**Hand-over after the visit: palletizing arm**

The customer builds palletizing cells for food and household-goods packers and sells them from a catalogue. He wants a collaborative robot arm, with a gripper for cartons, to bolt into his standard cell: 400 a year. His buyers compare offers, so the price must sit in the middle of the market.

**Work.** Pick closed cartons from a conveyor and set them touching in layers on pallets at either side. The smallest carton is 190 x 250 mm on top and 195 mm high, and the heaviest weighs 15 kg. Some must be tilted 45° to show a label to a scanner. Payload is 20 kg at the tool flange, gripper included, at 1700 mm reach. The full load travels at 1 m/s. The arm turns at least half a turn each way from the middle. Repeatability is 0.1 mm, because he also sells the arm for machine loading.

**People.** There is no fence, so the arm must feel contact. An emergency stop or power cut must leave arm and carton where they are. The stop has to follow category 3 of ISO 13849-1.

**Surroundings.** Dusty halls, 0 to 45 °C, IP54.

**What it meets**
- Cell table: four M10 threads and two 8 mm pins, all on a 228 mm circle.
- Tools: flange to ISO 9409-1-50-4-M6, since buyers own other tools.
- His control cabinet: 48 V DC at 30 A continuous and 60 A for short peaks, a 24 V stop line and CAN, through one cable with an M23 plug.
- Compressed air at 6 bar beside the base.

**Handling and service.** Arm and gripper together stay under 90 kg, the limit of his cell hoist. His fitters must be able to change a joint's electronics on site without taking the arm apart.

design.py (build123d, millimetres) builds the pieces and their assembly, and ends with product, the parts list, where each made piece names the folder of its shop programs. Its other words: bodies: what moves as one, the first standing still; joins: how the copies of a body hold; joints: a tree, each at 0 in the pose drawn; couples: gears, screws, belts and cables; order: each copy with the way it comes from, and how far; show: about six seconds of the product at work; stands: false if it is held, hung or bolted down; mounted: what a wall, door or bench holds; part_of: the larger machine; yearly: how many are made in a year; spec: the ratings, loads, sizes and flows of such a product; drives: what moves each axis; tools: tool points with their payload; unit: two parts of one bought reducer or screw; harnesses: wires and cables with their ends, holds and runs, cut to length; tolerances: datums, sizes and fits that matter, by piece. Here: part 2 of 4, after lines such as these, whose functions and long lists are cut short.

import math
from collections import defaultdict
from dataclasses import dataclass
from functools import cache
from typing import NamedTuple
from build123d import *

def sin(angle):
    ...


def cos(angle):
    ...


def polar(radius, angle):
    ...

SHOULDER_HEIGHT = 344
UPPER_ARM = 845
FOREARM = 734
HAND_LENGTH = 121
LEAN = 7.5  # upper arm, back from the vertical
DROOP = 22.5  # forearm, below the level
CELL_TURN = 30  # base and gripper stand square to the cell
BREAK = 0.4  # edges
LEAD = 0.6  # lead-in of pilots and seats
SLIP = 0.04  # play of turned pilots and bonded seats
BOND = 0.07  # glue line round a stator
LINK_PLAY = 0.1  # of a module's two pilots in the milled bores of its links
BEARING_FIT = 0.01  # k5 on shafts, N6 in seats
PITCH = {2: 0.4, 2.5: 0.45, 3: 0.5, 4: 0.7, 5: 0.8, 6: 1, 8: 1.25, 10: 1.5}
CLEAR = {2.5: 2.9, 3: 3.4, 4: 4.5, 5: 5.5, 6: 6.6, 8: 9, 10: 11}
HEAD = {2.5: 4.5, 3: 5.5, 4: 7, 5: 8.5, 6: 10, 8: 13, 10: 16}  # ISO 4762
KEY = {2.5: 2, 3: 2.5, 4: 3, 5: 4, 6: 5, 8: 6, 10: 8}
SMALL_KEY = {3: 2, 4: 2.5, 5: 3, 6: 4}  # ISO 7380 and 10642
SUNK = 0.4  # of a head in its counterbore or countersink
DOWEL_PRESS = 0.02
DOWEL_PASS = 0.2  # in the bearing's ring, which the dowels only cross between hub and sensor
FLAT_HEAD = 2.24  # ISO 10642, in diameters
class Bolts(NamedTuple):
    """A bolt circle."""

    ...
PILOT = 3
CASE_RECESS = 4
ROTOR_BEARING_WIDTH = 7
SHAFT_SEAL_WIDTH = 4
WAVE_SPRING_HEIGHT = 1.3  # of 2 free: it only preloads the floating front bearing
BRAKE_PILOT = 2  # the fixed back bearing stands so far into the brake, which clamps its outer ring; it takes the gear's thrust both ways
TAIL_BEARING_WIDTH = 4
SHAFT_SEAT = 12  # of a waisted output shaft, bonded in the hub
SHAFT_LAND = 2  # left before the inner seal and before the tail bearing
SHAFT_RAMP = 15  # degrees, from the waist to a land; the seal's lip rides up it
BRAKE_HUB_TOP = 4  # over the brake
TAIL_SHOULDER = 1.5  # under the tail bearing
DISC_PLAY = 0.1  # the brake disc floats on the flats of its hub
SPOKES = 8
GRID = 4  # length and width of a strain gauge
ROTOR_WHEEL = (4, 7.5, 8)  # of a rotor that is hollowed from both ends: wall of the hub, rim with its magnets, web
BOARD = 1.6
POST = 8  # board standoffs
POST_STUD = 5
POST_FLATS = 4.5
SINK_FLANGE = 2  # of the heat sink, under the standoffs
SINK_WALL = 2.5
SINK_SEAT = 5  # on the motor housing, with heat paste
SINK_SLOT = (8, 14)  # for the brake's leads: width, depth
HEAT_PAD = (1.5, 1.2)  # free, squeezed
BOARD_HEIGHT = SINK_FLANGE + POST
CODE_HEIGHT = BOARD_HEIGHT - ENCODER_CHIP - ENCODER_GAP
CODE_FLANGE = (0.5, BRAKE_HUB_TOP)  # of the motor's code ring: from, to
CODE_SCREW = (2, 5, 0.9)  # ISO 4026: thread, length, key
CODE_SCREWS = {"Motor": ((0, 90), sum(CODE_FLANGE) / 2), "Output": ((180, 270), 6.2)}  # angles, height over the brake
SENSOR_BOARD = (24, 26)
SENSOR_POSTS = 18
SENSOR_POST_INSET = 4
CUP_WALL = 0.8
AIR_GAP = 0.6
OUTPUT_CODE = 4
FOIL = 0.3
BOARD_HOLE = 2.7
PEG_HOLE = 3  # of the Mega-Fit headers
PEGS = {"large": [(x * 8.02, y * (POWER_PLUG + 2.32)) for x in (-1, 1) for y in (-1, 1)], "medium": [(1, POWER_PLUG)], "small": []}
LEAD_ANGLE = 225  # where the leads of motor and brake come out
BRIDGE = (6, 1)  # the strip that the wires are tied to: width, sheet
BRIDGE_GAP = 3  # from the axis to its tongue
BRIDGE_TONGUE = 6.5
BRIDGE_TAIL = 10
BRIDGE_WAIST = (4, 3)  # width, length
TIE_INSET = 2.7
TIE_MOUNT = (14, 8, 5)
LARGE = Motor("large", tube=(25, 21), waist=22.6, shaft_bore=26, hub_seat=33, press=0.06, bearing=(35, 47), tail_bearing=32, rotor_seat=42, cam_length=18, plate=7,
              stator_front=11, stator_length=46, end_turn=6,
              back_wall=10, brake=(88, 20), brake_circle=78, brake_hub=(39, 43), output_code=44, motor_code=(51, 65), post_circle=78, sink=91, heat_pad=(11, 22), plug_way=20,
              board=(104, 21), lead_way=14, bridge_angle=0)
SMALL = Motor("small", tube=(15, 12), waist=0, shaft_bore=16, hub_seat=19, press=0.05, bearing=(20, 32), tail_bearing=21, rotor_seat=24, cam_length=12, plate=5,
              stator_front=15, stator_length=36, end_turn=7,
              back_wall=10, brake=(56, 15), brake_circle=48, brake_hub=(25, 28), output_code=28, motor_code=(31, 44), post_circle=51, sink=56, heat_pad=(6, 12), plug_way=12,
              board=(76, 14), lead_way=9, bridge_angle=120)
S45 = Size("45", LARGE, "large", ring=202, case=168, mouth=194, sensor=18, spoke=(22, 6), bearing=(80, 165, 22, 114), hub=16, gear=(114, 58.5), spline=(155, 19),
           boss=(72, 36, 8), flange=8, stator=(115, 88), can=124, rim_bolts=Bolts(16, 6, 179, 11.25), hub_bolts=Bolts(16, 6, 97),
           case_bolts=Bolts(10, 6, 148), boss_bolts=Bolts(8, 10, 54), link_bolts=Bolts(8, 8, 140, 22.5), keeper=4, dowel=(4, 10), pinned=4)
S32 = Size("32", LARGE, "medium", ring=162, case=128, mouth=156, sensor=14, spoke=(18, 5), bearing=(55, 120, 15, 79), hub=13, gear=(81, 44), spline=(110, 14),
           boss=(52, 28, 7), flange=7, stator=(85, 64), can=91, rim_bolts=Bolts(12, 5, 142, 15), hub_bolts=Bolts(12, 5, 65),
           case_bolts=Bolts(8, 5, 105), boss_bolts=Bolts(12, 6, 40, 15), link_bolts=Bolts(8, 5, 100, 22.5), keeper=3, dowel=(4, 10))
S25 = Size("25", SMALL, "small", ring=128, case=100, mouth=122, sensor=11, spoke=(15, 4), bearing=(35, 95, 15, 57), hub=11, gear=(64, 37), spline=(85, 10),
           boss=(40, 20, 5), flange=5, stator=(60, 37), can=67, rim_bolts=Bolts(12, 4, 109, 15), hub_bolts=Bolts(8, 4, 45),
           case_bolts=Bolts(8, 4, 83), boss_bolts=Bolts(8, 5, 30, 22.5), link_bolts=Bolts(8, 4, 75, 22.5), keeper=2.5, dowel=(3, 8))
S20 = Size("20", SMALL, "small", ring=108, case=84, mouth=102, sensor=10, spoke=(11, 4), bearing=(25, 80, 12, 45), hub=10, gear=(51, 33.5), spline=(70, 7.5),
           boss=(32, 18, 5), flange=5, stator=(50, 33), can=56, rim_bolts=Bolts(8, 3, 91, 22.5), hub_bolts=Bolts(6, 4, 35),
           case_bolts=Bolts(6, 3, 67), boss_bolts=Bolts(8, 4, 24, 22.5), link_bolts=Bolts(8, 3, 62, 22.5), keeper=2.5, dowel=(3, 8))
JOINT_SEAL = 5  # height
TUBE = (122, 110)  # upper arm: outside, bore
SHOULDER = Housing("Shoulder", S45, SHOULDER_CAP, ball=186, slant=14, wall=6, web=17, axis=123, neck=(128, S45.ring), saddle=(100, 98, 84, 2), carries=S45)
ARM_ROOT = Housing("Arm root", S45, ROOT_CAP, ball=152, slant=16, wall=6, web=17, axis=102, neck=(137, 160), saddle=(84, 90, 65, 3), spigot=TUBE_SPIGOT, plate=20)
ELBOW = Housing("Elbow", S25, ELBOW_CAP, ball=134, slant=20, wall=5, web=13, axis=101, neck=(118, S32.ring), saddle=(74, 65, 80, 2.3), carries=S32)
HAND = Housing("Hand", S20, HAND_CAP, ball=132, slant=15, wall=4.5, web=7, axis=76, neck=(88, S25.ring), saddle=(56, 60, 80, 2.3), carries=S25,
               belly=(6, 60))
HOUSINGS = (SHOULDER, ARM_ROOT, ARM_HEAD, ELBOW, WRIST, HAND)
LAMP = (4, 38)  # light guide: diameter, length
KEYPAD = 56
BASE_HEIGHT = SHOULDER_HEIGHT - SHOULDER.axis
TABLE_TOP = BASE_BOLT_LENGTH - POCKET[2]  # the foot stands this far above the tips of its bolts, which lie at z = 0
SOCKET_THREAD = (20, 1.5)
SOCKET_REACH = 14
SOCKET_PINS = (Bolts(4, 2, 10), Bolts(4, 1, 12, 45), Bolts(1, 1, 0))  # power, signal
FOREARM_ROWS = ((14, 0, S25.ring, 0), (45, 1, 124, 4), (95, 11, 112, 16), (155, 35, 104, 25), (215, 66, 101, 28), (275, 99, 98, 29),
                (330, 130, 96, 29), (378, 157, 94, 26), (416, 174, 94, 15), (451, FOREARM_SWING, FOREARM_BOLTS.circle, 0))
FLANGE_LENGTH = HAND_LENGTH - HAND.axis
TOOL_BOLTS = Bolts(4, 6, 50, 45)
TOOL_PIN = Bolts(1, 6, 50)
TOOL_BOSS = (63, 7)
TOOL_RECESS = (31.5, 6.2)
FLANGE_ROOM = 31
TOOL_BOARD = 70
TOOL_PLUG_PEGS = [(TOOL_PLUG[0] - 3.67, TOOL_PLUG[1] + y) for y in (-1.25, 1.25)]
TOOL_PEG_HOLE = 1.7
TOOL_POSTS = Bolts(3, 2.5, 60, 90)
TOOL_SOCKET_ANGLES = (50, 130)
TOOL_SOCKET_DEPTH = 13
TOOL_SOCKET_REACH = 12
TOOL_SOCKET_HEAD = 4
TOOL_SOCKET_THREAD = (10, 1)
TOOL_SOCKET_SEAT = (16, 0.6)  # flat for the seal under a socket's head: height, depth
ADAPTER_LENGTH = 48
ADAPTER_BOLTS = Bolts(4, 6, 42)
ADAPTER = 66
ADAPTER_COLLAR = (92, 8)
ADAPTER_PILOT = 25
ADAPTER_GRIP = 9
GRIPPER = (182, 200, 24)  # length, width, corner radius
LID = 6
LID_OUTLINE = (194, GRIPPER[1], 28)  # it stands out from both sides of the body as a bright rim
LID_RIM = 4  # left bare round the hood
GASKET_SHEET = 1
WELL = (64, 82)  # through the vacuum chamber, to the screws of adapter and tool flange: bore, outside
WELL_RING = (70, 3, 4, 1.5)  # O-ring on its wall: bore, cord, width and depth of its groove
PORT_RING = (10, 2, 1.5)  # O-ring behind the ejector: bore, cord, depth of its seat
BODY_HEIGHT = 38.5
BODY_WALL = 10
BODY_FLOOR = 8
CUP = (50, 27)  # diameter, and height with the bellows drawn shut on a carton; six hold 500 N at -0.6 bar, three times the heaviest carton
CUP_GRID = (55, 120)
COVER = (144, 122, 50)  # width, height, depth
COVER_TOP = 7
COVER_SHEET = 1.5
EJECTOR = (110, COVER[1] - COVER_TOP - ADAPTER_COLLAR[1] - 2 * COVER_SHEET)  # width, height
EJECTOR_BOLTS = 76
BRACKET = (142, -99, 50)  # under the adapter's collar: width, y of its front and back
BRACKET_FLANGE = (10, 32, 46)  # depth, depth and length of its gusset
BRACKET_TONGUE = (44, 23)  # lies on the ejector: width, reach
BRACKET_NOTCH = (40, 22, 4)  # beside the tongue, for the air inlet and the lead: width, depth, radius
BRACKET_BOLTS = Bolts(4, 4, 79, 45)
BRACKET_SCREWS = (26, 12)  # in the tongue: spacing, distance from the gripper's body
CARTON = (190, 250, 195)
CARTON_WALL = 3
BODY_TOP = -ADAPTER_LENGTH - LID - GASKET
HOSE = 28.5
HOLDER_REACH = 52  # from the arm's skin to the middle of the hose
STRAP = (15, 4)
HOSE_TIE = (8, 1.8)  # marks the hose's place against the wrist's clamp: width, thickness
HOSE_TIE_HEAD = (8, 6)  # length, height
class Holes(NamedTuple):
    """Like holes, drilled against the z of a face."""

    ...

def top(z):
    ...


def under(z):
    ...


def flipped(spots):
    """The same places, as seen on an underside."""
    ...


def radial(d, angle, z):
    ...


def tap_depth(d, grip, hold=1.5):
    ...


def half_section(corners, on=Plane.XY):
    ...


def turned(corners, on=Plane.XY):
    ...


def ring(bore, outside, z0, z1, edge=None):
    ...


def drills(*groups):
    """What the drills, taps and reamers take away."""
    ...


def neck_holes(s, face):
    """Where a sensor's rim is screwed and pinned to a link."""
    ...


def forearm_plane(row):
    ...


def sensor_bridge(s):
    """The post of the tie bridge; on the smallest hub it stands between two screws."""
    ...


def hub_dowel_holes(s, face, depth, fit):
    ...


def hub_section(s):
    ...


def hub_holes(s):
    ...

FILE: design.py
@cache
def make_output_hub(s):
    with BuildPart() as hub:
        revolve(half_section(hub_section(s)), Axis.Z)
        add(drills(*hub_holes(s)), mode=Mode.SUBTRACT)
    return hub.part


def output_shaft_section(s, stock=0):
    m = s.motor
    outside, bore, seat, end = m.tube[0] - SLIP / 2 + 2 * stock, m.tube[1], m.code_seats[0] - SLIP, s.brake_top + CODE_HEIGHT - s.tube_front
    return [(bore, 0, 0.2), (outside, 0, BREAK + stock), (outside, end - OUTPUT_CODE, 0.15 + stock), (seat, end - OUTPUT_CODE), (seat, end, 0.3), (bore, end, 0.3)]


def output_shaft_waists(s):
    """From and to: between the seat, the inner seal's land and the tail's."""
    seal, tail = (s.gear_back + z - s.tube_front for z in (s.motor.inner_seal_front, s.motor.tail_front))
    return [(SHAFT_SEAT, seal - SHAFT_LAND), (seal + SHAFT_SEAL_WIDTH, tail - SHAFT_LAND)] * bool(s.motor.waist)


def waist_section(m, z0, z1, floor):
    """Its ramps meet the lands at z0 and z1, and run out beyond the raw tube."""
    run = lambda d: (m.tube[0] - d) / 2 * cos(SHAFT_RAMP) / sin(SHAFT_RAMP)
    clear = m.tube[0] + 1.5
    return [(clear, z0 + run(clear)), (floor, z0 + run(floor)), (floor, z1 - run(floor)), (clear, z1 - run(clear))]


@cache
def make_output_shaft(s):
    """Carries the output's angle back to the board, and shields the wires from the rotor. It bends to follow the tail bearing, which then carries some 60 N."""
    with BuildPart() as shaft:
        revolve(half_section(output_shaft_section(s)), Axis.Z)
        for z0, z1 in output_shaft_waists(s):
            revolve(half_section(waist_section(s.motor, z0, z1, s.motor.waist)), Axis.Z, mode=Mode.SUBTRACT)
    return shaft.part


def gear_housing_section(s):
    bore, length = s.link_bolts.circle - 2 * s.link_bolts.d, s.spline_front - s.bearing_back
    bearing, spline = s.bearing[1] + SLIP, s.spline[0] + SLIP
    return [(bore, 0, BREAK), (bearing, 0), (bearing, -CASE_RECESS, BREAK), (s.case, -CASE_RECESS, BREAK), (s.case, length + PILOT, BREAK), (spline, length + PILOT, LEAD),
            (spline, length), (bore, length, BREAK)]


def gear_housing_holes(s):
    back = top(s.spline_front - s.bearing_back)
    link_depth = max(tap_depth(s.link_bolts.d, h.link_grip) for h in HOUSINGS if h.size is s)
    return [Holes(under(0), s.case_bolts.spots, s.case_bolts.d, tap_depth(s.case_bolts.d, s.case_grip), "tap"),
            Holes(back, s.link_bolts.spots, s.link_bolts.d, link_depth, "tap"),
            Holes(back, s.keepers.spots, s.keeper, tap_depth(s.keeper, s.keeper_grip), "tap")]


@cache
def make_gear_housing(s):
    with BuildPart() as housing:
        revolve(half_section(gear_housing_section(s)), Axis.Z)
        add(drills(*gear_housing_holes(s)), mode=Mode.SUBTRACT)
    return housing.part


def bearing_plate_section(s):
    m = s.motor
    spline, outside, seat, boss, shoulder = s.spline[0] + SLIP, s.spline[0] + 8, m.bearing[1] + SLIP / 2, m.bearing[1] + 8, m.seal - 2
    step, end = m.plate + PILOT, m.front_bearing + ROTOR_BEARING_WIDTH
    return [(m.seal, 0, BREAK), (spline, 0), (spline, -PILOT, LEAD), (outside, -PILOT, BREAK), (outside, m.plate, BREAK), (s.stator[0], m.plate), (s.stator[0], step, LEAD),
            (boss, step), (boss, end, BREAK), (seat, end, BREAK), (seat, m.front_spring), (shoulder, m.front_spring), (shoulder, SHAFT_SEAL_WIDTH), (m.seal, SHAFT_SEAL_WIDTH)]


def stack_holes(s, face, depth):
    """The screws that run through motor flange, bearing plate and circular spline."""
    return [Holes(face, bolts.spots if face.z_dir.Z > 0 else flipped(bolts.spots), CLEAR[bolts.d], depth, through=True) for bolts in (s.link_bolts, s.keepers)]


def bearing_plate_holes(s):
    return stack_holes(s, top(s.motor.plate), s.motor.plate)


@cache
def make_bearing_plate(s):
    with BuildPart() as plate:
        revolve(half_section(bearing_plate_section(s)), Axis.Z)
        add(drills(*bearing_plate_holes(s)), mode=Mode.SUBTRACT)
    return plate.part


def motor_housing_section(s):
    m = s.motor
    seat, room, bearing, bore, can, sink = s.stator[0] + BOND, s.stator[0] - 2, m.bearing[1] + SLIP / 2, m.bearing[1] - 4, s.can - LINK_PLAY, m.sink - LINK_PLAY
    shoulder, floor, stop, back = (z - m.plate for z in (m.stack_back, m.floor, m.back_bearing, m.back))
    step = [(can, back - SINK_SEAT, 1), (sink, back - SINK_SEAT)] if can > sink else []
    return [(seat, 0, LEAD), (s.spline[0], 0, BREAK), (s.spline[0], s.flange, BREAK), (can, s.flange), *step, (sink, back, LEAD), (bearing, back, BREAK),
            (bearing, stop), (bore, stop), (bore, floor, BREAK), (room, floor), (room, shoulder), (seat, shoulder)]


def motor_housing_holes(s):
    m = s.motor
    return [*stack_holes(s, under(0), s.flange),
            Holes(under(0), s.web_dowel.spots, s.dowel[0] - DOWEL_PRESS, s.flange, "ream", through=True),
            Holes(top(s.flange), s.keepers.spots, HEAD[s.keeper] + 0.5, s.keeper + SUNK, "flat"),
            Holes(top(m.back - m.plate), m.brake_bolts.spots, 3, tap_depth(3, m.brake_grip), "tap")]


def lead_notch(s):
    """Where the motor's leads leave: radius of the round end's middle, and height of the floor."""
    return s.stator[0] / 2 - 2, s.motor.stack_back + 1 - s.motor.plate


@cache
def make_motor_housing(s):
    middle, floor = lead_notch(s)
    with BuildPart() as housing:
        revolve(half_section(motor_housing_section(s)), Axis.Z)
        with BuildSketch(top(floor)):
            with PolarLocations(middle + 10, 1, LEAD_ANGLE):
                SlotCenterToCenter(20, s.motor.lead_way)
        extrude(amount=s.motor.back, mode=Mode.SUBTRACT)
        add(drills(*motor_housing_holes(s)), mode=Mode.SUBTRACT)
    return housing.part


def rotor_shaft_seats(m):
    """The ground diameters: under the hubs, under bearings and seal, under the rotor."""
    return m.hub_seat + m.press, m.bearing[0] + BEARING_FIT, m.rotor_seat - SLIP


def rotor_shaft_section(m, stock=0):
    (hub, journal, seat), shoulder, collar = (d + 2 * stock for d in rotor_shaft_seats(m)), m.bearing[0] + 3, m.rotor_seat + 3
    start, front, back, end = -1 - m.cam_length, m.front_bearing + ROTOR_BEARING_WIDTH, m.back + BRAKE_PILOT - 0.5, m.tail_front - TAIL_SHOULDER - 0.5
    collar_front = max(m.stack_front - 3, front + 1.5)
    return [(m.shaft_bore, start, BREAK), (hub, start, BREAK + stock), (hub, -1), (journal, -1, 0.2), (journal, front), (shoulder, front), (shoulder, collar_front),
            (collar, collar_front, BREAK), (collar, m.stack_front), (seat, m.stack_front), (seat, m.floor - 2 - stock / 2), (shoulder, m.floor - 1), (shoulder, m.back_bearing),
            (journal, m.back_bearing), (journal, back, 0.2), (hub, back), (hub, end, BREAK + stock), (m.shaft_bore, end, BREAK)]


@cache
def make_rotor_shaft(m):
    with BuildPart() as shaft:
        revolve(half_section(rotor_shaft_section(m)), Axis.Z)
    return shaft.part


def brake_hub_section(m):
    """z is 0 on the brake's top. The nose clamps the back bearing's inner ring; the other end holds tail bearing and code ring."""
    nose, corners, pilot, seat, shoulder = m.bearing[0] + 3, m.brake_hub[1], m.code_seats[1] - SLIP, m.tail_bearing - BEARING_FIT, m.tail_bearing - 3
    front, stop = BRAKE_PILOT - m.brake[1], BRAKE_HUB_TOP - TAIL_BEARING_WIDTH
    return [(m.hub_seat, front, BREAK), (nose, front, 0.2), (nose, front + 1), (corners, front + 1, BREAK), (corners, CODE_FLANGE[0], 0.2), (pilot, CODE_FLANGE[0]),
            (pilot, BRAKE_HUB_TOP, BREAK), (seat, BRAKE_HUB_TOP, BREAK), (seat, stop), (shoulder, stop, 0.2), (shoulder, stop - TAIL_SHOULDER, 0.2), (m.hub_seat, stop - TAIL_SHOULDER)]


@cache
def make_brake_hub(m):
    with BuildPart() as hub:
        revolve(half_section(brake_hub_section(m)), Axis.Z)
        with BuildSketch(top(-m.brake[1] / 2)):
            with PolarLocations(m.brake_hub[0] / 2, 4):
                Rectangle(5, m.brake_hub[1], align=(Align.MIN, Align.CENTER))
        extrude(amount=m.brake[1], mode=Mode.SUBTRACT)
    return hub.part


def heat_sink_section(m):
    """z is 0 on the brake's top."""
    bore, outside, foot, land = m.motor_code[1] + 2, m.sink + 2 * SINK_WALL, 0.5 - SINK_SEAT - m.brake[1], BOARD_HEIGHT - HEAT_PAD[1]
    return [(m.sink, foot, BREAK), (outside, foot, BREAK), (outside, land, BREAK), (bore, land, BREAK), (bore, 0, BREAK), (m.sink, 0)]


def heat_sink_holes(m):
    return [Holes(top(SINK_FLANGE), m.posts.spots, CLEAR[m.posts.d], SINK_FLANGE, through=True)]


@cache
def make_heat_sink(m):
    """Leads the heat of the drive's bridge from two lands under the board, past the brake, to the motor housing."""
    section, (slot, depth) = heat_sink_section(m), SINK_SLOT
    with BuildPart() as sink:
        revolve(half_section(section), Axis.Z)
        with BuildSketch(top(SINK_FLANGE)):
            Rectangle(2 * m.sink, m.plug_way)
            with Locations((m.sink_lands, 0)):
                Rectangle(2 * m.sink, 2 * m.sink, align=(Align.MIN, Align.CENTER))
        extrude(amount=POST, mode=Mode.SUBTRACT)
        with BuildSketch(top(section[0][1])):
            with PolarLocations(m.sink / 2, 1, LEAD_ANGLE):
                Rectangle(4 * SINK_WALL, slot)
        extrude(amount=depth, mode=Mode.SUBTRACT)
        add(drills(*heat_sink_holes(m)), mode=Mode.SUBTRACT)
    return sink.part


@cache
def make_drive_board(s):
    m = s.motor
    with BuildPart() as board:
        with BuildSketch():
            Circle(m.board[0] / 2)
            Circle(m.board[1] / 2, mode=Mode.SUBTRACT)
            with Locations(m.posts.spots):
                Circle(BOARD_HOLE / 2, mode=Mode.SUBTRACT)
            for spot in PEGS[s.drive]:
                with Locations(spot):
                    Circle(PEG_HOLE / 2, mode=Mode.SUBTRACT)
        extrude(amount=BOARD)
    return board.part


@cache
def make_sensor_board():
    with BuildPart() as board:
        with BuildSketch():
            with Locations((-SENSOR_POST_INSET, 0)):
                Rectangle(*SENSOR_BOARD, align=(Align.MIN, Align.CENTER))
            with GridLocations(0, SENSOR_POSTS, 1, 2):
                Circle(BOARD_HOLE / 2, mode=Mode.SUBTRACT)
        extrude(amount=BOARD)
    return board.part


def bridge_holes(m):
    """The small bridge has a second hole, for the smallest sensor."""
    return [(0, 0)] + [((sensor_bridge(S20).circle - m.post_circle) / 2, 0)] * (m is SMALL)


@cache
def make_tie_bridge(m):
    """Stands on a post; its tongue holds the wires on the joint's axis, its tail those that leave for the link."""
    (width, t), (waist, run), reach = BRIDGE, BRIDGE_WAIST, m.post_circle / 2 - BRIDGE_GAP
    with BuildPart() as bridge:
        with BuildSketch(Plane.XZ) as side:
            Polygon((BRIDGE_TAIL, 0), (BRIDGE_TAIL, t), (-reach, t), (-reach, -BRIDGE_TONGUE), (t - reach, -BRIDGE_TONGUE), (t - reach, 0), align=None)
            fillet(side.vertices().sort_by_distance((-reach, t))[0], 2 * t)
            fillet(side.vertices().sort_by_distance((t - reach, 0))[0], t)
        extrude(amount=width / 2, both=True)
        with Locations((BRIDGE_TAIL - TIE_INSET, 0, 0), (-reach, 0, TIE_INSET - BRIDGE_TONGUE)):
            with GridLocations(0, width, 1, 2):
                Box(run, width - waist, run, mode=Mode.SUBTRACT)
        with Locations(bridge_holes(m)):
            Hole(BOARD_HOLE / 2)
    return bridge.part


# ================================================================ joint module: bought parts
@cache
def make_cross_roller_inner(s):
    bore, _, width, race = s.bearing
    with BuildPart() as inner:
        revolve(half_section(ring(bore, race, 0, width, BREAK)), Axis.Z)
        add(drills(Holes(top(width), s.hub_bolts.spots, CLEAR[s.hub_bolts.d], width, through=True), *hub_dowel_holes(s, top(width), width, DOWEL_PASS)), mode=Mode.SUBTRACT)
    return inner.part


@cache
def make_cross_roller_outer(s):
    _, outside, width, race = s.bearing
    bolts = s.case_bolts
    with BuildPart() as outer:
        revolve(half_section(ring(race + 0.1, outside, 0, width, BREAK)), Axis.Z)
        with Locations(under(0)):
            with Locations(bolts.spots):
                CounterBoreHole(CLEAR[bolts.d] / 2, HEAD[bolts.d] / 2 + 0.5, width - s.case_grip)
    return outer.part


@cache
def make_flexspline(s):
    (pitch, length), (boss, bore, thick) = s.gear, s.boss
    inside = pitch - 2 * CUP_WALL
    with BuildPart() as cup:
        revolve(half_section([(bore, 0, BREAK), (boss, 0), (boss, thick - 1), (pitch, thick - 1, 1), (pitch, length - 1), (inside, length - 1), (inside, thick, 0.5), (bore, thick)]), Axis.Z)
        add(drills(Holes(top(thick), s.boss_bolts.spots, CLEAR[s.boss_bolts.d], thick, through=True)), mode=Mode.SUBTRACT)
    return cup.part


@cache
def make_circular_spline(s):
    with BuildPart() as spline:
        revolve(half_section(ring(s.gear[0] + 0.2, s.spline[0], 0, s.spline[1], BREAK)), Axis.Z)
        add(drills(*stack_holes(s, top(s.spline[1]), s.spline[1])), mode=Mode.SUBTRACT)
    return spline.part


@cache
def make_wave_generator(s):
    m, outside, width = s.motor, s.gear[0] - 2 * CUP_WALL - 0.2, s.spline[1] - 2
    with BuildPart() as cam:  # the oval cam with its thin bearing, drawn round
        revolve(half_section(ring(m.hub_seat, m.hub_seat + 10, -m.cam_length - 0.5, 0)), Axis.Z)
        revolve(half_section(ring(m.inner_seal, m.hub_seat + 10, -m.cam_length - 0.5 - SHAFT_SEAL_WIDTH, 0)), Axis.Z)
        revolve(half_section(ring(m.hub_seat + 8, outside, -width, 0, BREAK)), Axis.Z)
    return cam.part


@cache
def make_stator(s):
    (outside, bore), length, end_turn = s.stator, s.motor.stator_length, s.motor.end_turn
    with BuildPart() as stator:
        revolve(half_section(ring(bore, outside, end_turn, length - end_turn)), Axis.Z)
        revolve(half_section(ring(bore + 2, outside - 4, 0, length, 1.5)), Axis.Z)
    return stator.part


@cache
def make_rotor(s):
    bore, outside, length, (hub, rim, web) = s.motor.rotor_seat, s.stator[1] - 2 * AIR_GAP, s.motor.stack_back - s.motor.stack_front, ROTOR_WHEEL
    with BuildPart() as rotor:
        revolve(half_section(ring(bore, outside, 0, length, BREAK)), Axis.Z)
        if outside - 2 * rim > bore + 2 * hub:
            for z0, z1 in ((0, (length - web) / 2), ((length + web) / 2, length)):
                revolve(half_section(ring(bore + 2 * hub, outside - 2 * rim, z0, z1)), Axis.Z, mode=Mode.SUBTRACT)
    return rotor.part


@cache
def make_ring(bore, outside, height):
    """Plain rings and spacers."""
    with BuildPart() as part:
        revolve(half_section(ring(bore, outside, 0, height)), Axis.Z)
    return part.part


@cache
def make_o_ring(bore, cord):
    with BuildPart() as o_ring:
        Torus((bore + cord) / 2, cord / 2)
    return o_ring.part


def ball_row(bore, outside, width, play):
    """Where the two rings meet; the balls are drawn as a ridge on the inner one."""
    land, ridge = bore + 0.3 * (outside - bore) + play, (outside - bore) / 4
    return [(land, 0), (land, 0.25 * width), (land + ridge, 0.4 * width), (land + ridge, 0.6 * width), (land, 0.75 * width), (land, width)]


@cache
def make_bearing_inner(bore, outside, width):
    with BuildPart() as inner:
        revolve(half_section([(bore, 0, 0.3), *ball_row(bore, outside, width, 0), (bore, width, 0.3)]), Axis.Z)
    return inner.part


@cache
def make_bearing_outer(bore, outside, width):
    with BuildPart() as outer:
        revolve(half_section([(outside, 0, 0.3), *ball_row(bore, outside, width, 0.06), (outside, width, 0.3)]), Axis.Z)
    return outer.part


def make_wave_spring(m):
    return make_ring(m.bearing[1] - 5, m.bearing[1] - 0.4, WAVE_SPRING_HEIGHT)


@cache
def make_shaft_seal(lip, seat):
    outside, width = seat + 0.2, SHAFT_SEAL_WIDTH
    with BuildPart() as seal:
        revolve(half_section([(outside, 0), (outside, width), (lip + 1.5, width), (lip, 1), (lip + 1, 0.4), (lip + 3, width - 1), (seat - 2, width - 1), (seat - 2, 0)]), Axis.Z)
    return seal.part


@cache
def make_joint_seal(s):
    """Sits in the housing's mouth; its lip runs on the back of the sensor's rim."""
    with BuildPart() as seal:
        revolve(half_section([(s.mouth + 0.4, JOINT_SEAL), (s.mouth - 3, JOINT_SEAL), (s.mouth - 3, 1.5), (s.mouth - 0.4, -0.4), (s.mouth + 1, -0.4), (s.mouth - 0.8, 1.2), (s.mouth + 0.4, 1.7)]), Axis.Z)
    return seal.part


@cache
def make_brake_body(m):
    (outside, height), bolts = m.brake, m.brake_bolts
    with BuildPart() as body:
        revolve(half_section(ring(m.brake_hub[1] + 1, outside - 0.5, 0, height, BREAK)), Axis.Z)
        revolve(half_section(ring(0, m.bearing[1] + SLIP, 0, BRAKE_PILOT)), Axis.Z, mode=Mode.SUBTRACT)
        revolve(half_section(ring(0, m.brake_circle - 8, height - 5.2, height - 1.8)), Axis.Z, mode=Mode.SUBTRACT)
        with Locations(top(height)):
            with Locations(bolts.spots):
                CounterBoreHole(CLEAR[bolts.d] / 2, HEAD[bolts.d] / 2 + 0.25, height - m.brake_grip)
            with Locations(m.posts.spots):
                Hole(m.posts.d / 2, POST_STUD + 1.5)
    return body.part


@cache
def make_brake_disc(m):
    flats, corners = m.brake_hub
    with BuildSketch() as hole:
        Rectangle(flats + DISC_PLAY, flats + DISC_PLAY)
        Circle(corners / 2 + 0.2, mode=Mode.INTERSECT)
    with BuildPart() as disc:
        with BuildSketch(top(m.brake[1] - 5)):
            Circle((m.brake_circle - 9) / 2)
            add(hole.sketch, mode=Mode.SUBTRACT)
        extrude(amount=3)
    return disc.part


def code_screw_faces(word, d):
    """Where the set screws of a code ring pass a diameter; z is 0 on the brake's top."""
    angles, z = CODE_SCREWS[word]
    return [radial(d, angle, z) for angle in angles]


@cache
def make_motor_code_ring(m):
    """Its set screws bear on two flats of the brake hub. Those of the output's ring go in through the two plain holes."""
    bore, outside = m.code_seats[1], m.motor_code[1]
    with BuildPart() as code:
        revolve(half_section(ring(bore, outside, *CODE_FLANGE)), Axis.Z)
        revolve(half_section(ring(*m.motor_code, CODE_FLANGE[1], CODE_HEIGHT)), Axis.Z)
        for word, d in (("Motor", CODE_SCREW[0]), ("Output", CODE_SCREW[0] + 0.2)):
            add(drills(*[Holes(f, [(0, 0)], d, (outside - bore) / 2, through=True) for f in code_screw_faces(word, outside)]), mode=Mode.SUBTRACT)
    return code.part


@cache
def make_output_code_ring(m):
    bore, outside = m.code_seats[0], m.output_code
    with BuildPart() as code:
        revolve(half_section(ring(bore, outside, CODE_HEIGHT - OUTPUT_CODE, CODE_HEIGHT)), Axis.Z)
        add(drills(*[Holes(f, [(0, 0)], CODE_SCREW[0], (outside - bore) / 2, through=True) for f in code_screw_faces("Output", outside)]), mode=Mode.SUBTRACT)
    return code.part


@cache
def make_gauge_foil(s):
    """Two full bridges on one foil, each folded down over every second spoke. The grids lie on the flanks at the root, at half height, where tilting leaves no strain."""
    inner, spoke, corner = s.window[0], s.spoke[0], s.window_corner
    root, middle = math.sqrt((inner + corner) ** 2 - (spoke / 2 + corner) ** 2), (s.sensor + PILOT - 1.5) / 2
    with BuildPart() as foil:
        with BuildSketch():
            Circle(inner)
            with PolarLocations(root + GRID, SPOKES):
                Rectangle(root + GRID, spoke + 2 * FOIL, align=(Align.MAX, Align.CENTER))
            Circle(inner - 1, mode=Mode.SUBTRACT)
        extrude(amount=FOIL)
        with BuildSketch():
            with PolarLocations(root + GRID / 2, SPOKES):
                with GridLocations(0, spoke + FOIL, 1, 2):
                    Rectangle(GRID, FOIL)
        extrude(amount=-middle - GRID / 2)
    return foil.part


@cache
def make_standoff():
    with BuildPart() as post:
        with BuildSketch():
            RegularPolygon(POST_FLATS / 2, 6, major_radius=False, rotation=30)
        extrude(amount=POST)
        Cylinder(2.5 / 2, POST_STUD, align=(Align.CENTER, Align.CENTER, Align.MAX))
        with Locations(top(POST)):
            Hole(2.5 / 2, POST - 2)
    return post.part


@cache
def make_heat_pad(m):
    with BuildPart() as pad:
        Box(*m.heat_pad, HEAT_PAD[0], align=(Align.CENTER, Align.CENTER, Align.MIN))
    return pad.part


@cache
def make_tie_mount():
    length, width, height = TIE_MOUNT
    with BuildPart() as mount:
        with BuildSketch(Plane.XZ):
            Trapezoid(length, height, 60, align=(Align.CENTER, Align.MIN))
            with Locations((0, height / 2)):
                Rectangle(4, 1.8, mode=Mode.SUBTRACT)
        extrude(amount=width / 2, both=True)
    return mount.part


@cache
def make_screw(d, length, head="cap"):
    tip = min(0.12 * d, 0.6)
    heads = {"cap": [(d, 0), (HEAD[d], 0), (HEAD[d], d, d / 10), (0, d)],
             "button": [(d, 0), (1.9 * d, 0), (1.9 * d, 0.08 * d), (1.72 * d, 0.22 * d), (0.8 * d, 0.55 * d), (0, 0.55 * d)],
             "flat": [(d, (1 - FLAT_HEAD) * d / 2), (FLAT_HEAD * d, 0), (0, 0)]}
    with BuildPart() as screw:
        revolve(half_section([(0, -length), (d, -length, tip), *heads[head]]), Axis.Z)
        with BuildSketch(top(heads[head][-1][1])):
            RegularPolygon((KEY[d] if head == "cap" else SMALL_KEY[d]) / 2, 6, major_radius=False)
        extrude(amount=-d * {"cap": 0.55, "button": 0.33, "flat": 0.44}[head], mode=Mode.SUBTRACT)
    return screw.part


@cache
def make_set_screw():
    d, length, key = CODE_SCREW
    with BuildPart() as screw:
        revolve(half_section([(0, -length), (d, -length, 0.12 * d), (d, 0), (0, 0)]), Axis.Z)
        with BuildSketch():
            RegularPolygon(key / 2, 6, major_radius=False)
        extrude(amount=-d, mode=Mode.SUBTRACT)
    return screw.part


@cache
def make_dowel(d, length):
    with BuildPart() as dowel:
        revolve(half_section([(0, 0), (d, 0, d / 10), (d, length, d / 10), (0, length)]), Axis.Z)
    return dowel.part


@cache
def make_nut():
    with BuildPart() as nut:  # ISO 10511 M4
        with BuildSketch():
            RegularPolygon(3.5, 6, major_radius=False)
            Circle(2, mode=Mode.SUBTRACT)
        extrude(amount=3.2)
        revolve(half_section([(4, 3.2), (6.6, 3.2), (5.6, 5), (4, 5)]), Axis.Z)
    return nut.part


# ================================================================ sockets, lights and keys
@cache
def make_base_socket():
    thread = SOCKET_THREAD[0]
    with BuildPart() as socket:  # M23 receptacle
        revolve(half_section([(0, -SOCKET_REACH), (thread, -SOCKET_REACH, 1), (thread, 0), (23, 0), (23, 22, 1), (19, 22), (19, 8), (0, 8)]), Axis.Z)
        with BuildSketch():
            RegularPolygon(12.5, 6, major_radius=False, rotation=30)
        extrude(amount=6)
        with BuildSketch(top(8)):
            for pins in SOCKET_PINS:
                with Locations(pins.spots):
                    Circle(pins.d / 2)
        extrude(amount=10)
    return socket.part


@cache
def make_tool_socket():
    thread = TOOL_SOCKET_THREAD[0]
    with BuildPart() as socket:  # M8, eight poles
        revolve(half_section([(0, -TOOL_SOCKET_REACH), (thread, -TOOL_SOCKET_REACH, LEAD), (thread, 0), (0, 0)]), Axis.Z)
        with BuildSketch():
            RegularPolygon(6, 6, major_radius=False)
        extrude(amount=TOOL_SOCKET_HEAD)
        with Locations(top(TOOL_SOCKET_HEAD)):
            with Locations((0, 0), *Bolts(7, 0.8, 4).spots):
                Hole(0.4, 5)
    return socket.part


@cache
def make_lamp():
    with BuildPart() as lamp:
        revolve(half_section([(0, -LAMP[1]), (LAMP[0], -LAMP[1]), (LAMP[0], 0, LEAD), (0, 0)]), Axis.Z)
    return lamp.part


@cache
def make_keypad():
    with BuildPart() as pad:
        Cylinder(KEYPAD / 2, 1, align=(Align.CENTER, Align.CENTER, Align.MIN))
        with BuildSketch(top(1)):
            with PolarLocations(KEYPAD / 2 - 10, 6):
                Circle(6.5)
        extrude(amount=1, taper=30)
    return pad.part


# ================================================================ tool flange
FLANGE_FACE = Plane((0, 0, 0), x_dir=(0, 1, 0), z_dir=(0, 0, 1))
TOOL_SOCKET_FACES = [radial(S20.ring - 2 * TOOL_SOCKET_SEAT[1], a, -TOOL_SOCKET_DEPTH) for a in TOOL_SOCKET_ANGLES]


def flange_section():
    (boss, boss_height), (recess, recess_depth), end, room = TOOL_BOSS, TOOL_RECESS, -FLANGE_LENGTH, S20.pilot - 3
    return [(0, end + recess_depth), (recess, end + recess_depth), (recess, end, LEAD), (boss - SLIP / 2, end, 1), (boss - SLIP / 2, end + boss_height),
            (S20.ring - 26, end + boss_height), (S20.ring, -2 * TOOL_SOCKET_DEPTH), (S20.ring, 0, BREAK), (S20.pilot, 0, LEAD), (S20.pilot, -PILOT - 0.5),
            (room, -PILOT - 0.5), (room, -FLANGE_ROOM), (0, -FLANGE_ROOM)]


def flange_holes():
    thread, pitch = TOOL_SOCKET_THREAD
    return [*neck_holes(S20, FLANGE_FACE),
            Holes(top(-FLANGE_ROOM), TOOL_POSTS.spots, 2.5, 4.2, "tap"),
            Holes(under(-FLANGE_LENGTH), TOOL_BOLTS.spots, 6, 8.5, "tap"),
            Holes(under(-FLANGE_LENGTH), TOOL_PIN.spots, 6 + BEARING_FIT, 6.5, "ream"),
            *[Holes(f, [(0, 0)], thread, 16, "tap", through=True, fine=pitch) for f in TOOL_SOCKET_FACES]]


@cache
def make_tool_flange():
    height, depth = TOOL_SOCKET_SEAT
    with BuildPart() as flange:
        revolve(half_section(flange_section()), Axis.Z)
        with BuildSketch(*TOOL_SOCKET_FACES):
            Rectangle(height, 2 * height)
        extrude(amount=2 * depth, mode=Mode.SUBTRACT)
        add(drills(*flange_holes()), mode=Mode.SUBTRACT)
    return flange.part

@cache
def make_tool_board():
    with BuildPart() as board:
        with BuildSketch():
            Circle(TOOL_BOARD / 2)
            with Locations(TOOL_POSTS.spots):
                Circle(BOARD_HOLE / 2, mode=Mode.SUBTRACT)
            with Locations(TOOL_PLUG_PEGS):
                Circle(TOOL_PEG_HOLE / 2, mode=Mode.SUBTRACT)
        extrude(amount=BOARD)
    return board.part


# ================================================================ gripper
LID_SCREWS = [(x * (GRIPPER[0] - BODY_WALL) / 2, y * GRIPPER[1] / 4) for x in (-1, 1) for y in (-1, 1)]
LID_SCREWS += [(x * GRIPPER[0] * 0.3, y * (GRIPPER[1] - BODY_WALL) / 2) for x in (-1, 1) for y in (-1, 1)]
HOOD_SCREW_INSET = LID_RIM + 11
HOOD_SCREWS = [(x * (LID_OUTLINE[0] / 2 - HOOD_SCREW_INSET), y * (LID_OUTLINE[1] / 2 - HOOD_SCREW_INSET)) for x in (-1, 1) for y in (-1, 1)]
HOOD_NOTCH = (9, 3)  # round each screw's head: width, floor
HOOD_ROWS = ((0, 0), (7, 2.5), (12, 10), (16, 22), (20, 38))  # height, inset
HOOD_WALL = 2.5
CUPS = [(x * CUP_GRID[0], y * CUP_GRID[1] / 2) for x in (-1, 0, 1) for y in (-1, 1)]
CUP_THREAD = (10, 1.25)
BODY_FRONT = Plane((0, -GRIPPER[1] / 2, -BODY_HEIGHT / 2), x_dir=(1, 0, 0), z_dir=(0, -1, 0))
EJECTOR_SCREWS = [(side * EJECTOR_BOLTS / 2, 0) for side in (-1, 1)]
EJECTOR_DEPTH = COVER[2] - COVER_SHEET
EJECTOR_GRIP = 10.5
VACUUM_PORT = 8
COVER_BOTTOM = COVER_TOP - COVER[1] - (BODY_TOP - BODY_HEIGHT / 2)  # from the vacuum port
COVER_SCREW_HEIGHT = 10
COVER_SCREWS = (80, 24)  # under the cover: spacing, distance from the gripper's body
EJECTOR_TOP = COVER_BOTTOM + COVER_SHEET + EJECTOR[1]
AIR_INLET = Plane((-52, 85, -11), z_dir=(-1, 1, -5))  # a swivel elbow that rises behind the cover, and turns with the hose's pull
AIR_INLET_SIZE = (15, 16)  # diameter, length
EJECTOR_LEAD = (40, EJECTOR_TOP, -8)


def gripper_outline(inset=0, z=0, sizes=GRIPPER):
    length, width, corner = sizes
    with BuildSketch(top(z)) as outline:
        RectangleRounded(length - 2 * inset, width - 2 * inset, max(corner - inset, 14))
    return outline.sketch


def hood_outline(inset, z):
    return gripper_outline(LID_RIM + inset, z, LID_OUTLINE)


def adapter_section():
    (collar, thick), pilot, end = ADAPTER_COLLAR, TOOL_RECESS[0] - SLIP, -ADAPTER_LENGTH
    return [(0, end - PILOT), (ADAPTER_PILOT - 0.1, end - PILOT, LEAD), (ADAPTER_PILOT - 0.1, end), (ADAPTER, end, LEAD), (ADAPTER, -thick), (collar, -thick, BREAK), (collar, 0, 1.5),
            (pilot, 0), (pilot, PILOT + 1, LEAD), (0, PILOT + 1)]


def adapter_holes():
    end = under(-ADAPTER_LENGTH)
    return [Holes(end, TOOL_BOLTS.spots, HEAD[6] + 1, ADAPTER_LENGTH - ADAPTER_GRIP, "flat"),
            Holes(end, ADAPTER_BOLTS.spots, 6, tap_depth(6, LID), "tap"),
            Holes(top(0), TOOL_BOLTS.spots, CLEAR[6], ADAPTER_GRIP, through=True),
            Holes(top(0), BRACKET_BOLTS.spots, BRACKET_BOLTS.d, ADAPTER_COLLAR[1], "tap", through=True),
            Holes(top(0), [(-TOOL_PIN.circle / 2, 0)], 6 - DOWEL_PRESS, 6, "ream")]


@cache
def make_gripper_adapter():
    with BuildPart() as adapter:
        revolve(half_section(adapter_section()), Axis.Z)
        add(drills(*adapter_holes()), mode=Mode.SUBTRACT)
    return adapter.part


def lid_holes():
    return [Holes(top(0), LID_SCREWS + HOOD_SCREWS, 4, LID, "tap", through=True),
            Holes(top(0), ADAPTER_BOLTS.spots, CLEAR[6], LID, through=True),
            Holes(top(0), TOOL_BOLTS.spots, HEAD[6] + 1, LID, through=True),
            Holes(top(0), [(0, 0)], ADAPTER_PILOT, PILOT + 0.5, "flat")]


@cache
def make_gripper_lid():
    with BuildPart() as lid:
        extrude(gripper_outline(sizes=LID_OUTLINE), -LID)
        chamfer(lid.edges().filter_by(Plane.XY), BREAK)
        add(drills(*lid_holes()), mode=Mode.SUBTRACT)
    return lid.part


@cache
def make_lid_gasket():
    with BuildPart() as gasket:
        with BuildSketch():
            add(gripper_outline())
            add(gripper_outline(BODY_WALL + 1), mode=Mode.SUBTRACT)
            with Locations(LID_SCREWS):
                Circle(2.1, mode=Mode.SUBTRACT)
        extrude(amount=GASKET_SHEET)
    return gasket.part


def body_holes():
    return [Holes(top(0), LID_SCREWS, CLEAR[4], BODY_HEIGHT, through=True),
            Holes(top(BODY_FLOOR - BODY_HEIGHT), CUPS, CUP_THREAD[0], BODY_FLOOR, "tap", through=True, fine=CUP_THREAD[1]),
            Holes(BODY_FRONT, [(0, 0)], PORT_RING[0] + 2 * PORT_RING[1], PORT_RING[2], "flat"),
            Holes(BODY_FRONT, [(0, 0)], VACUUM_PORT, BODY_WALL, through=True),
            Holes(BODY_FRONT, EJECTOR_SCREWS, 4, 6.8, "tap")]


@cache
def make_gripper_body():
    """The vacuum chamber, open to all six cups."""
    bore, cord, width, depth = WELL_RING
    with BuildPart() as body:
        extrude(gripper_outline(), -BODY_HEIGHT)
        chamfer(body.edges().filter_by(Plane.XY), BREAK)
        extrude(gripper_outline(BODY_WALL), BODY_FLOOR - BODY_HEIGHT, mode=Mode.SUBTRACT)
        Cylinder(WELL[1] / 2, BODY_HEIGHT, align=(Align.CENTER, Align.CENTER, Align.MAX))
        Hole(WELL[0] / 2)
        chamfer(body.faces().sort_by(Axis.Z)[0].inner_wires()[0].edges(), BREAK)
        revolve(half_section(ring(bore + cord - width, bore + cord + width, -depth, 0)), Axis.Z, mode=Mode.SUBTRACT)
        add(drills(*body_holes()), mode=Mode.SUBTRACT)
    return body.part


def hood_notches(width, floor):
    """From the screws out through the four corners."""
    with BuildPart() as notches:
        with BuildSketch(top(floor)):
            for x, y in HOOD_SCREWS:
                with Locations((x + math.copysign(width, x), y + math.copysign(width, y))):
                    SlotCenterToCenter(2 * width / cos(45), width, rotation=math.copysign(45, x * y))
        extrude(amount=ADAPTER_LENGTH)
    return notches.part


@cache
def make_gripper_hood():
    height, (width, floor) = HOOD_ROWS[-1][0], HOOD_NOTCH
    with BuildPart() as hollow:
        loft([hood_outline(inset + HOOD_WALL * (1 - z / height / 2), z * (1 - HOOD_WALL / height)) for z, inset in HOOD_ROWS])
        add(hood_notches(width + 2 * HOOD_WALL, -1), mode=Mode.SUBTRACT)
    with BuildPart() as hood:
        loft([hood_outline(inset, z) for z, inset in HOOD_ROWS])
        add([hollow.part, hood_notches(width, floor)], mode=Mode.SUBTRACT)
        with Locations(top(height)):
            Hole(ADAPTER / 2 + 0.3)
        add(drills(Holes(top(floor), HOOD_SCREWS, CLEAR[4], floor, through=True)), mode=Mode.SUBTRACT)
    return hood.part


@cache
def make_gripper_cover():
    """A tray of bent sheet; z runs from its front to the gripper's body."""
    (width, height, depth), t = COVER, COVER_SHEET
    with BuildPart() as cover:
        for plane, across, along in ((Plane.XZ, width, height), (Plane.YZ, height, width)):
            with BuildSketch(plane):
                RectangleRounded(across, 2 * depth, 2 * t, align=(Align.CENTER, Align.MIN))
                with Locations((0, t)):
                    RectangleRounded(across - 2 * t, 2 * depth, t, align=(Align.CENTER, Align.MIN), mode=Mode.SUBTRACT)
                Rectangle(across, 2 * depth, mode=Mode.INTERSECT)
            extrude(amount=along / 2 - 2 * t, both=True)
        with Locations(Plane((0, height / 2 - COVER_SCREW_HEIGHT, t))):
            Hole(CLEAR[3] / 2, t)
        with Locations(Plane((0, height / 2, depth - COVER_SCREWS[1]), x_dir=(1, 0, 0), z_dir=(0, 1, 0))):
            with GridLocations(COVER_SCREWS[0], 0, 2, 1):
                Hole(CLEAR[3] / 2, t)
    return cover.part


def bracket_deck():
    """The bracket's flat top, between its two bends."""
    (width, front, back), (tongue, reach), (notch, depth, radius) = BRACKET, BRACKET_TONGUE, BRACKET_NOTCH
    with BuildSketch() as deck:
        with Locations((0, front)):
            Rectangle(width - 4 * COVER_SHEET, back - front, align=(Align.CENTER, Align.MIN))
            RectangleRounded(tongue, 2 * reach, radius)
            with GridLocations(tongue + notch, 0, 2, 1):
                RectangleRounded(notch, 2 * depth, radius, mode=Mode.SUBTRACT)
        Circle(ADAPTER / 2 + 0.5, mode=Mode.SUBTRACT)
        with Locations(BRACKET_BOLTS.spots):
            Circle(CLEAR[BRACKET_BOLTS.d] / 2, mode=Mode.SUBTRACT)
        with Locations((0, -GRIPPER[1] / 2 - BRACKET_SCREWS[1])):
            with GridLocations(BRACKET_SCREWS[0], 0, 2, 1):
                Circle(CLEAR[BRACKET_BOLTS.d] / 2 + 0.25, mode=Mode.SUBTRACT)
    return deck.sketch


def bracket_flange():
    """Corners of a side flange, as y and depth below the top, from the end of its bend."""
    (_, front, back), (depth, gusset, length), bend = BRACKET, BRACKET_FLANGE, 2 * COVER_SHEET
    return [(front, bend), (back, bend), (back, depth), (front + length, depth), (front + 4, gusset), (front, gusset)]


@cache
def make_gripper_bracket():
    """Stays the top of the ejector and its cover against the adapter; z is 0 on its top."""
    (width, front, back), t = BRACKET, COVER_SHEET
    with BuildPart() as bracket:
        with BuildSketch(Plane.XZ.offset(-back)):
            with Locations((width / 2 - 2 * t, -2 * t)):
                Circle(2 * t)
                Circle(t, mode=Mode.SUBTRACT)
                Rectangle(2 * t, 2 * t, align=Align.MIN, mode=Mode.INTERSECT)
        extrude(amount=back - front)
        with BuildSketch(Plane.YZ.offset(width / 2)):
            Polygon(*[(y, -depth) for y, depth in reversed(bracket_flange())], align=None)
        extrude(amount=-t)
        mirror(about=Plane.YZ)
        extrude(bracket_deck(), -t)
    return bracket.part


BRACKET_SEAT = Plane((0, EJECTOR_TOP, BRACKET_SCREWS[1]), x_dir=(1, 0, 0), z_dir=(0, 1, 0))  # on the ejector
BRACKET_TAPS = Holes(BRACKET_SEAT, [(side * BRACKET_SCREWS[0] / 2, 0) for side in (-1, 1)], BRACKET_BOLTS.d, 10, "flat")


def cover_screw_faces():
    """On the ejector, whose z runs from the gripper's body to the cover's front."""
    below = [Plane((side * COVER_SCREWS[0] / 2, COVER_BOTTOM + COVER_SHEET, COVER_SCREWS[1]), z_dir=(0, -1, 0)) for side in (-1, 1)]
    return [Plane((0, COVER_BOTTOM + COVER_SCREW_HEIGHT, EJECTOR_DEPTH)), *below]


@cache
def make_ejector():
    (width, height), foot = EJECTOR, COVER_BOTTOM + COVER_SHEET
    with BuildPart() as ejector:
        with Locations((0, foot, 0)):
            Box(width, height, EJECTOR_DEPTH / 2, align=(Align.CENTER, Align.MIN, Align.MIN))
            Box(width, 24, EJECTOR_DEPTH, align=(Align.CENTER, Align.MIN, Align.MIN))
        chamfer(ejector.edges().filter_by(Axis.X).group_by(Axis.Z)[-1], 2)
        with Locations((0, foot + 78, EJECTOR_DEPTH / 2)):
            with GridLocations(34, 0, 3, 1):  # suction valve, release valve, vacuum switch
                Box(26, 42, 18, align=(Align.CENTER, Align.CENTER, Align.MIN))
        with Locations(top(EJECTOR_DEPTH / 2)):
            with Locations(EJECTOR_SCREWS):
                CounterBoreHole(CLEAR[4] / 2, 4, EJECTOR_DEPTH / 2 - EJECTOR_GRIP)
            Cylinder(11, 18, align=(Align.CENTER, Align.CENTER, Align.MIN))  # silencer
        Hole(VACUUM_PORT / 2, 15)
        for (x, y, z), d, over in ((AIR_INLET.origin, AIR_INLET_SIZE[0] + 2, 10), (EJECTOR_LEAD, 10, 0)):  # air inlet and cable gland, each on a boss
            with Locations((x, EJECTOR_TOP - 4, 0)):
                Box(d + 2, 14, d / 2 + 1 - z, align=(Align.CENTER, Align.MAX, Align.MAX))
            add(turned([(0, 0), (d, 0, 1), (d, EJECTOR_TOP - 4 - y - over), (0, EJECTOR_TOP - 4 - y - over)], Plane((x, y + over, z), z_dir=(0, 1, 0))))
        add(turned([(0, 0), (AIR_INLET_SIZE[0], 0), (*AIR_INLET_SIZE, 1), (0, AIR_INLET_SIZE[1])], AIR_INLET))
        add(drills(BRACKET_TAPS), mode=Mode.SUBTRACT)
        with Locations(cover_screw_faces()):
            Hole(1.5, 8)
    return ejector.part


@cache
def make_suction_cup():
    (d, height), stud = CUP, CUP_THREAD[0]
    with BuildPart() as cup:
        revolve(half_section([(4, BODY_FLOOR), (stud, BODY_FLOOR, LEAD), (stud, 0), (17, 0), (17, -8), (24, -8), (24, -15), (d - 2, -15, 2), (d - 2, -22, 2), (d - 10, -22.5), (d - 6, -23),
                              (d, 1 - height), (d, -height), (d - 24, -height, 1), (d - 24, -19), (4, -19)]), Axis.Z)
    return cup.part


@cache
def make_carton():
    with BuildPart() as carton:
        Box(*CARTON)
        Box(*(side - 2 * CARTON_WALL for side in CARTON), mode=Mode.SUBTRACT)
    return carton.part


# ================================================================ hose holders
SADDLE_BAR = (36, 4)  # the bar that the strap pulls down: radius, height
SADDLE = (28, 22, 20)  # length, width, height
HOLDER_WALL = 3.2
CLAMP_WIDTH = 16
CLAMP_SLIT = 2
CLAMP_LUG = 2 * HOLDER_WALL + CLAMP_SLIT
CLAMP_SCREW = HOLDER_REACH + HOSE / 2 + 8
NUT_POCKET = 7.2


def saddle_block():
    length, width, height = SADDLE
    with BuildPart() as block:
        with BuildSketch(Plane.YZ.offset(-2)):
            Rectangle(length, width)
        extrude(amount=height + 2, taper=1)
    return block.part


def saddle_tunnel(side, reach=SADDLE[0]):
    """Half of the way that the strap takes over the bar."""
    bar, height = SADDLE_BAR
    with BuildPart() as tunnel:
        for y in (0, reach):
            with BuildSketch(Plane.XZ.offset(-side * y)):
                Rectangle(SADDLE[2] - HOLDER_WALL + y * sin(1), STRAP[0] + 0.6 + 2 * y * sin(1), align=(Align.MIN, Align.CENTER))
        loft()
        with Locations((height - bar, 0)):
            Cylinder(bar, SADDLE[1], mode=Mode.SUBTRACT)
    return tunnel.part


def saddle_holes():
    return [Holes(Plane.YZ.offset(SADDLE[2]), [(0, 0)], CLEAR[4], HOLDER_WALL, through=True), Holes(Plane.ZY.offset(0.5), [(0, 0)], HEAD[4] + 1, SADDLE_BAR[1] + 1, through=True)]


@cache
def make_hose_saddle():
    with BuildPart() as saddle:
        add(saddle_block())
        add([saddle_tunnel(side) for side in (-1, 1)], mode=Mode.SUBTRACT)
        with Locations((-TUBE[0] / 2, 0)):
            Cylinder(TUBE[0] / 2, 2 * SADDLE[1], rotation=(0, 0, 180), mode=Mode.SUBTRACT)
        add(drills(*saddle_holes()), mode=Mode.SUBTRACT)
    return saddle.part


def clamp_blank():
    """Drafted both ways from its middle."""
    pocket = SADDLE[2] + HOLDER_WALL
    with BuildPart() as clamp:
        with BuildSketch():
            with Locations((SADDLE[2], 0)):
                Rectangle(HOLDER_REACH - SADDLE[2], NUT_POCKET + 2 * HOLDER_WALL, align=(Align.MIN, Align.CENTER))
                Rectangle(CLAMP_SCREW + 5 - SADDLE[2], CLAMP_LUG, align=(Align.MIN, Align.CENTER))
            with Locations((pocket, 0)):
                Rectangle(HOLDER_REACH - pocket, NUT_POCKET, align=(Align.MIN, Align.CENTER), mode=Mode.SUBTRACT)
            with Locations((HOLDER_REACH, 0)):
                Circle(HOSE / 2 + HOLDER_WALL)
                Circle(HOSE / 2, mode=Mode.SUBTRACT)
                Rectangle(HOSE + 10, CLAMP_SLIT, align=(Align.MIN, Align.CENTER), mode=Mode.SUBTRACT)
        extrude(amount=CLAMP_WIDTH / 2, taper=0.6)
        mirror(about=Plane.XY)
    return clamp.part


def clamp_holes():
    return [Holes(Plane.ZY.offset(-SADDLE[2]), [(0, 0)], CLEAR[4], HOLDER_WALL, through=True),
            Holes(Plane.XZ.offset(CLAMP_LUG / 2), [(CLAMP_SCREW, 0)], CLEAR[4], CLAMP_LUG, through=True)]


@cache
def make_hose_clamp():
    with BuildPart() as clamp:
        add(clamp_blank())
        add(drills(*clamp_holes()), mode=Mode.SUBTRACT)
    return clamp.part


@cache
def make_strap(d, flap=None):
    bar, height = SADDLE_BAR
    middle = d / 2 + height - bar
    angle = math.degrees(math.acos((d / 2 - bar) / middle))
    with BuildPart() as strap:
        with BuildSketch():
            for more, mode in ((STRAP[1], Mode.ADD), (0, Mode.SUBTRACT)):
                (x0, y0), (x1, y1) = polar(d / 2 + more, angle), polar(bar + more, angle)
                with BuildLine():
                    ThreePointArc((x0, y0), (-d / 2 - more, 0), (x0, -y0))
                    Line((x0, -y0), (middle + x1, -y1))
                    ThreePointArc((middle + x1, -y1), (middle + bar + more, 0), (middle + x1, y1))
                    Line((middle + x1, y1), (x0, y0))
                make_face(mode=mode)
        extrude(amount=STRAP[0] / 2, both=True)
        if flap:
            revolve(half_section(ring(d + STRAP[1], d + 4 * STRAP[1], -STRAP[0] / 2, STRAP[0] / 2), Plane(Rot(0, 0, flap[0]))), Axis.Z, flap[1])
    return strap.part


@cache
def make_hose_tie():
    (width, thick), (length, height) = HOSE_TIE, HOSE_TIE_HEAD
    with BuildPart() as tie:
        with BuildSketch():
            Circle(HOSE / 2 + thick)
            Rectangle(length, HOSE / 2 + height, align=(Align.CENTER, Align.MAX))
            Circle(HOSE / 2, mode=Mode.SUBTRACT)
        extrude(amount=width)
    return tie.part


CLIP_REACH = 36  # from its screw to the hose
CLIP_BAND = 2


@cache
def make_hose_clip():
    with BuildPart() as clip:
        with BuildSketch(Plane.YZ):
            with Locations((8, 0)):
                Rectangle(CLIP_REACH + 8, CLIP_BAND, align=(Align.MAX, Align.MIN))
            with Locations((-CLIP_REACH, HOSE / 2 + CLIP_BAND)):
                Circle(HOSE / 2 + CLIP_BAND)
                Circle(HOSE / 2, mode=Mode.SUBTRACT)
        extrude(amount=7.5, both=True)
        Hole(CLEAR[6] / 2)
    return clip.part


def frame(origin, x, z):
    return Plane(origin, x_dir=x, z_dir=z).location


UP, SIDE = Vector(0, 0, 1), Vector(0, -1, 0)
ALONG_ARM = Vector(sin(LEAN), 0, cos(LEAN))
ALONG_FOREARM = Vector(-cos(DROOP), 0, -sin(DROOP))
FOOT_POINT = UP * TABLE_TOP
SHOULDER_POINT = FOOT_POINT + UP * SHOULDER_HEIGHT
ELBOW_POINT = SHOULDER_POINT + ALONG_ARM * UPPER_ARM + SIDE * (SHOULDER.neck[0] - ELBOW.neck[0])
WRIST_POINT = ELBOW_POINT + ALONG_FOREARM * FOREARM

AT_BASE = Pos(FOOT_POINT) * Rot(0, 0, CELL_TURN)
AT_J1 = frame(FOOT_POINT + UP * BASE_HEIGHT, SIDE, UP)
AT_J2 = frame(SHOULDER_POINT + SIDE * SHOULDER.neck[0], ALONG_ARM, SIDE)
AT_J3 = frame(ELBOW_POINT + SIDE * ELBOW.neck[0], -ALONG_ARM, SIDE)
AT_J4 = frame(ELBOW_POINT + ALONG_FOREARM * ELBOW.axis, SIDE, -ALONG_FOREARM)
AT_J5 = frame(WRIST_POINT + SIDE * HAND.neck[0], -ALONG_FOREARM, SIDE)
AT_J6 = frame(WRIST_POINT - UP * HAND.axis, SIDE, UP)
AT_TUBE = AT_J2 * ARM_ROOT.face.location
AT_FOREARM = AT_J4 * under(0).location
AT_FLANGE = Pos(AT_J6.position) * Rot(0, 0, CELL_TURN + 180)
AT_TOOL = Pos(WRIST_POINT - UP * HAND_LENGTH) * Rot(0, 0, CELL_TURN)


# ================================================================ copies, joins and order
PIECES, PLACES, BODIES, JOINS = {}, defaultdict(list), defaultdict(list), []
CHARCOAL, SILVER = "#2f343e paint", "#c9cacf paint"
ALLOY, CASTING, SHAFT_STEEL = "aluminium 6061-T6", "aluminium A356", "alloy steel 42CrMo4"  # the castings are heat treated to T6 before they are milled


def made(name, material, finish, **more):
    PIECES[name] = {"folder": name.lower().replace(" ", "_"), "material": material, "finish": finish, **more}
    return name


def bought(name, sold_as, **more):
    PIECES[name] = {"bought": sold_as, **more}
    return name


def thread(d, start, end, male=False, pitch=None):
    return {"male": male, "d": d, "pitch": pitch or PITCH[d], "from": list(start), "to": list(end)}


def point(place, *xyz):
    return [round(v, 3) for v in (place * Pos(*xyz)).position]


def way(place, *xyz):
    return [round(v, 6) for v in ((place * Pos(*xyz)).position - place.position).normalized()]


def lifted(place, z):
    return place * Pos(0, 0, z)


def join(first, second, how):
    JOINS.append([first, second, how])


def copy(piece, body, place):
    PLACES[piece].append(place)
    BODIES[body].append(f"{piece}-{len(PLACES[piece])}")
    return BODIES[body][-1]


def copies(piece, shape):
    return [place * shape for place in PLACES[piece]]


def inside_forearm(*rows):
    return [point(AT_FOREARM * forearm_plane(FOREARM_ROWS[k]).location, 0, 0, 0) for k in rows]


class Tie(NamedTuple):
    """A cable tie: what it goes round, its place, and the way of the wires there."""

    host: str
    place: Location
    along: tuple


class Bench:
    """Steps of assembly. A piece comes from where its place's z points, or with a negative travel from the other side."""

    def __init__(self, name=None):
        self.name, self.steps = name, []

    def step(self, names, place=None, travel=0):
        self.steps.append({"put": names, **({"from": way(place, 0, 0, travel), "travel": abs(travel)} if travel else {})})

    def put(self, piece, body, place, travel=0, **joins):
        name = copy(piece, body, place)
        self.step([name], place, travel)
        for how, other in joins.items():
            join(name, other, how)
        return name

    def put_all(self, piece, body, place, spots, travel):
        names = [copy(piece, body, place * Pos(*spot)) for spot in spots]
        self.step(names, place, travel)
        return names

    def screws(self, body, face, spots, d, length, head="cap", travel=0):
        """Cap screws are class 12.9, tightened on aluminium to 300 MPa under the head. In metal they go in with thread locker, which also seals the threads that run through a wall."""
        word, norm = {"cap": ("Screw", "ISO4762"), "flat": ("Flat screw", "ISO10642"), "button": ("Button screw", "ISO7380")}[head]
        piece = bought(f"{word} M{d}x{length}", f"{norm} M{d}x{length}", finish="blackened steel")
        return self.put_all(piece, body, face, spots, travel or length + 2)

    def o_ring(self, body, place, bore, cord, travel):
        return self.put(bought(f"O-ring {bore}x{cord}", f"ORING {bore}x{cord}", material="rubber NBR", finish="black rubber"), body, place, travel)

    def dowel(self, body, face, spot, size, host):
        d, length = size
        return self.put(bought(f"Dowel {d}x{length}", f"ISO2338 {d}x{length}"), body, face * Pos(*spot), length, press=host)

    def tie_mount(self, body, link, section, bore, taper=0, way_out=()):
        """Stuck to the inner wall of a link, on the y of one of its round sections."""
        place = section * Pos(0, math.sqrt(bore**2 - TIE_MOUNT[1] ** 2) / 2) * Rot(90 + taper, 0, 90)
        mount = self.put(bought("Tie mount", "self-adhesive cable tie mount 14x8", material="PA6", finish="white plastic"), body, place, 10, glue=link)
        if way_out:
            stops = [point(place, 0, 0, 0), *way_out]
            self.steps[-1] = {"put": [mount], "path": [[round(q - p, 3) for p, q in zip(a, b)] for a, b in zip(stops, stops[1:])]}
        return Tie(mount, lifted(place, TIE_MOUNT[2] + 2.6), (1, 0, 0))

    def bring(self, group, place=None, travel=0):
        self.steps.append({"group": group.name, "steps": group.steps})
        self.step(["@" + group.name], place, travel)


# catalogue masses in grams: inner and outer ring, flexspline, circular spline, wave generator, stator, rotor
GRAMS = {S45: (850, 1750, 410, 1100, 750, 1350, 780), S32: (270, 730, 170, 430, 290, 750, 440), S25: (170, 450, 85, 180, 155, 360, 95), S20: (95, 305, 55, 125, 100, 250, 50)}
MOTOR_RATINGS = {S45: "1400 W 6.3 N m", S32: "690 W 3.3 N m", S25: "300 W 0.96 N m", S20: "200 W 0.64 N m"}
BEARINGS = {LARGE: ("ball bearing 6807 35x47x7", "sealed ball bearing 6705 25x32x4"), SMALL: ("ball bearing 6804 20x32x7", "sealed ball bearing 6702 15x21x4")}  # rotor, tail
BRAKES = {"large": (6.8, 0.4, 620, 50), "medium": (3.6, 0.3, 620, 50), "small": (1.4, 0.2, 190, 18)}  # N m, amps, grams of body and disc; at J2 to J5 each stays under the gear's repeated peak
CODE_TRACKS = {LARGE: ((32, 2), (64, 1.5)), SMALL: ((32, 1.28), (32, 2))}  # pole pairs and pole width: output, motor
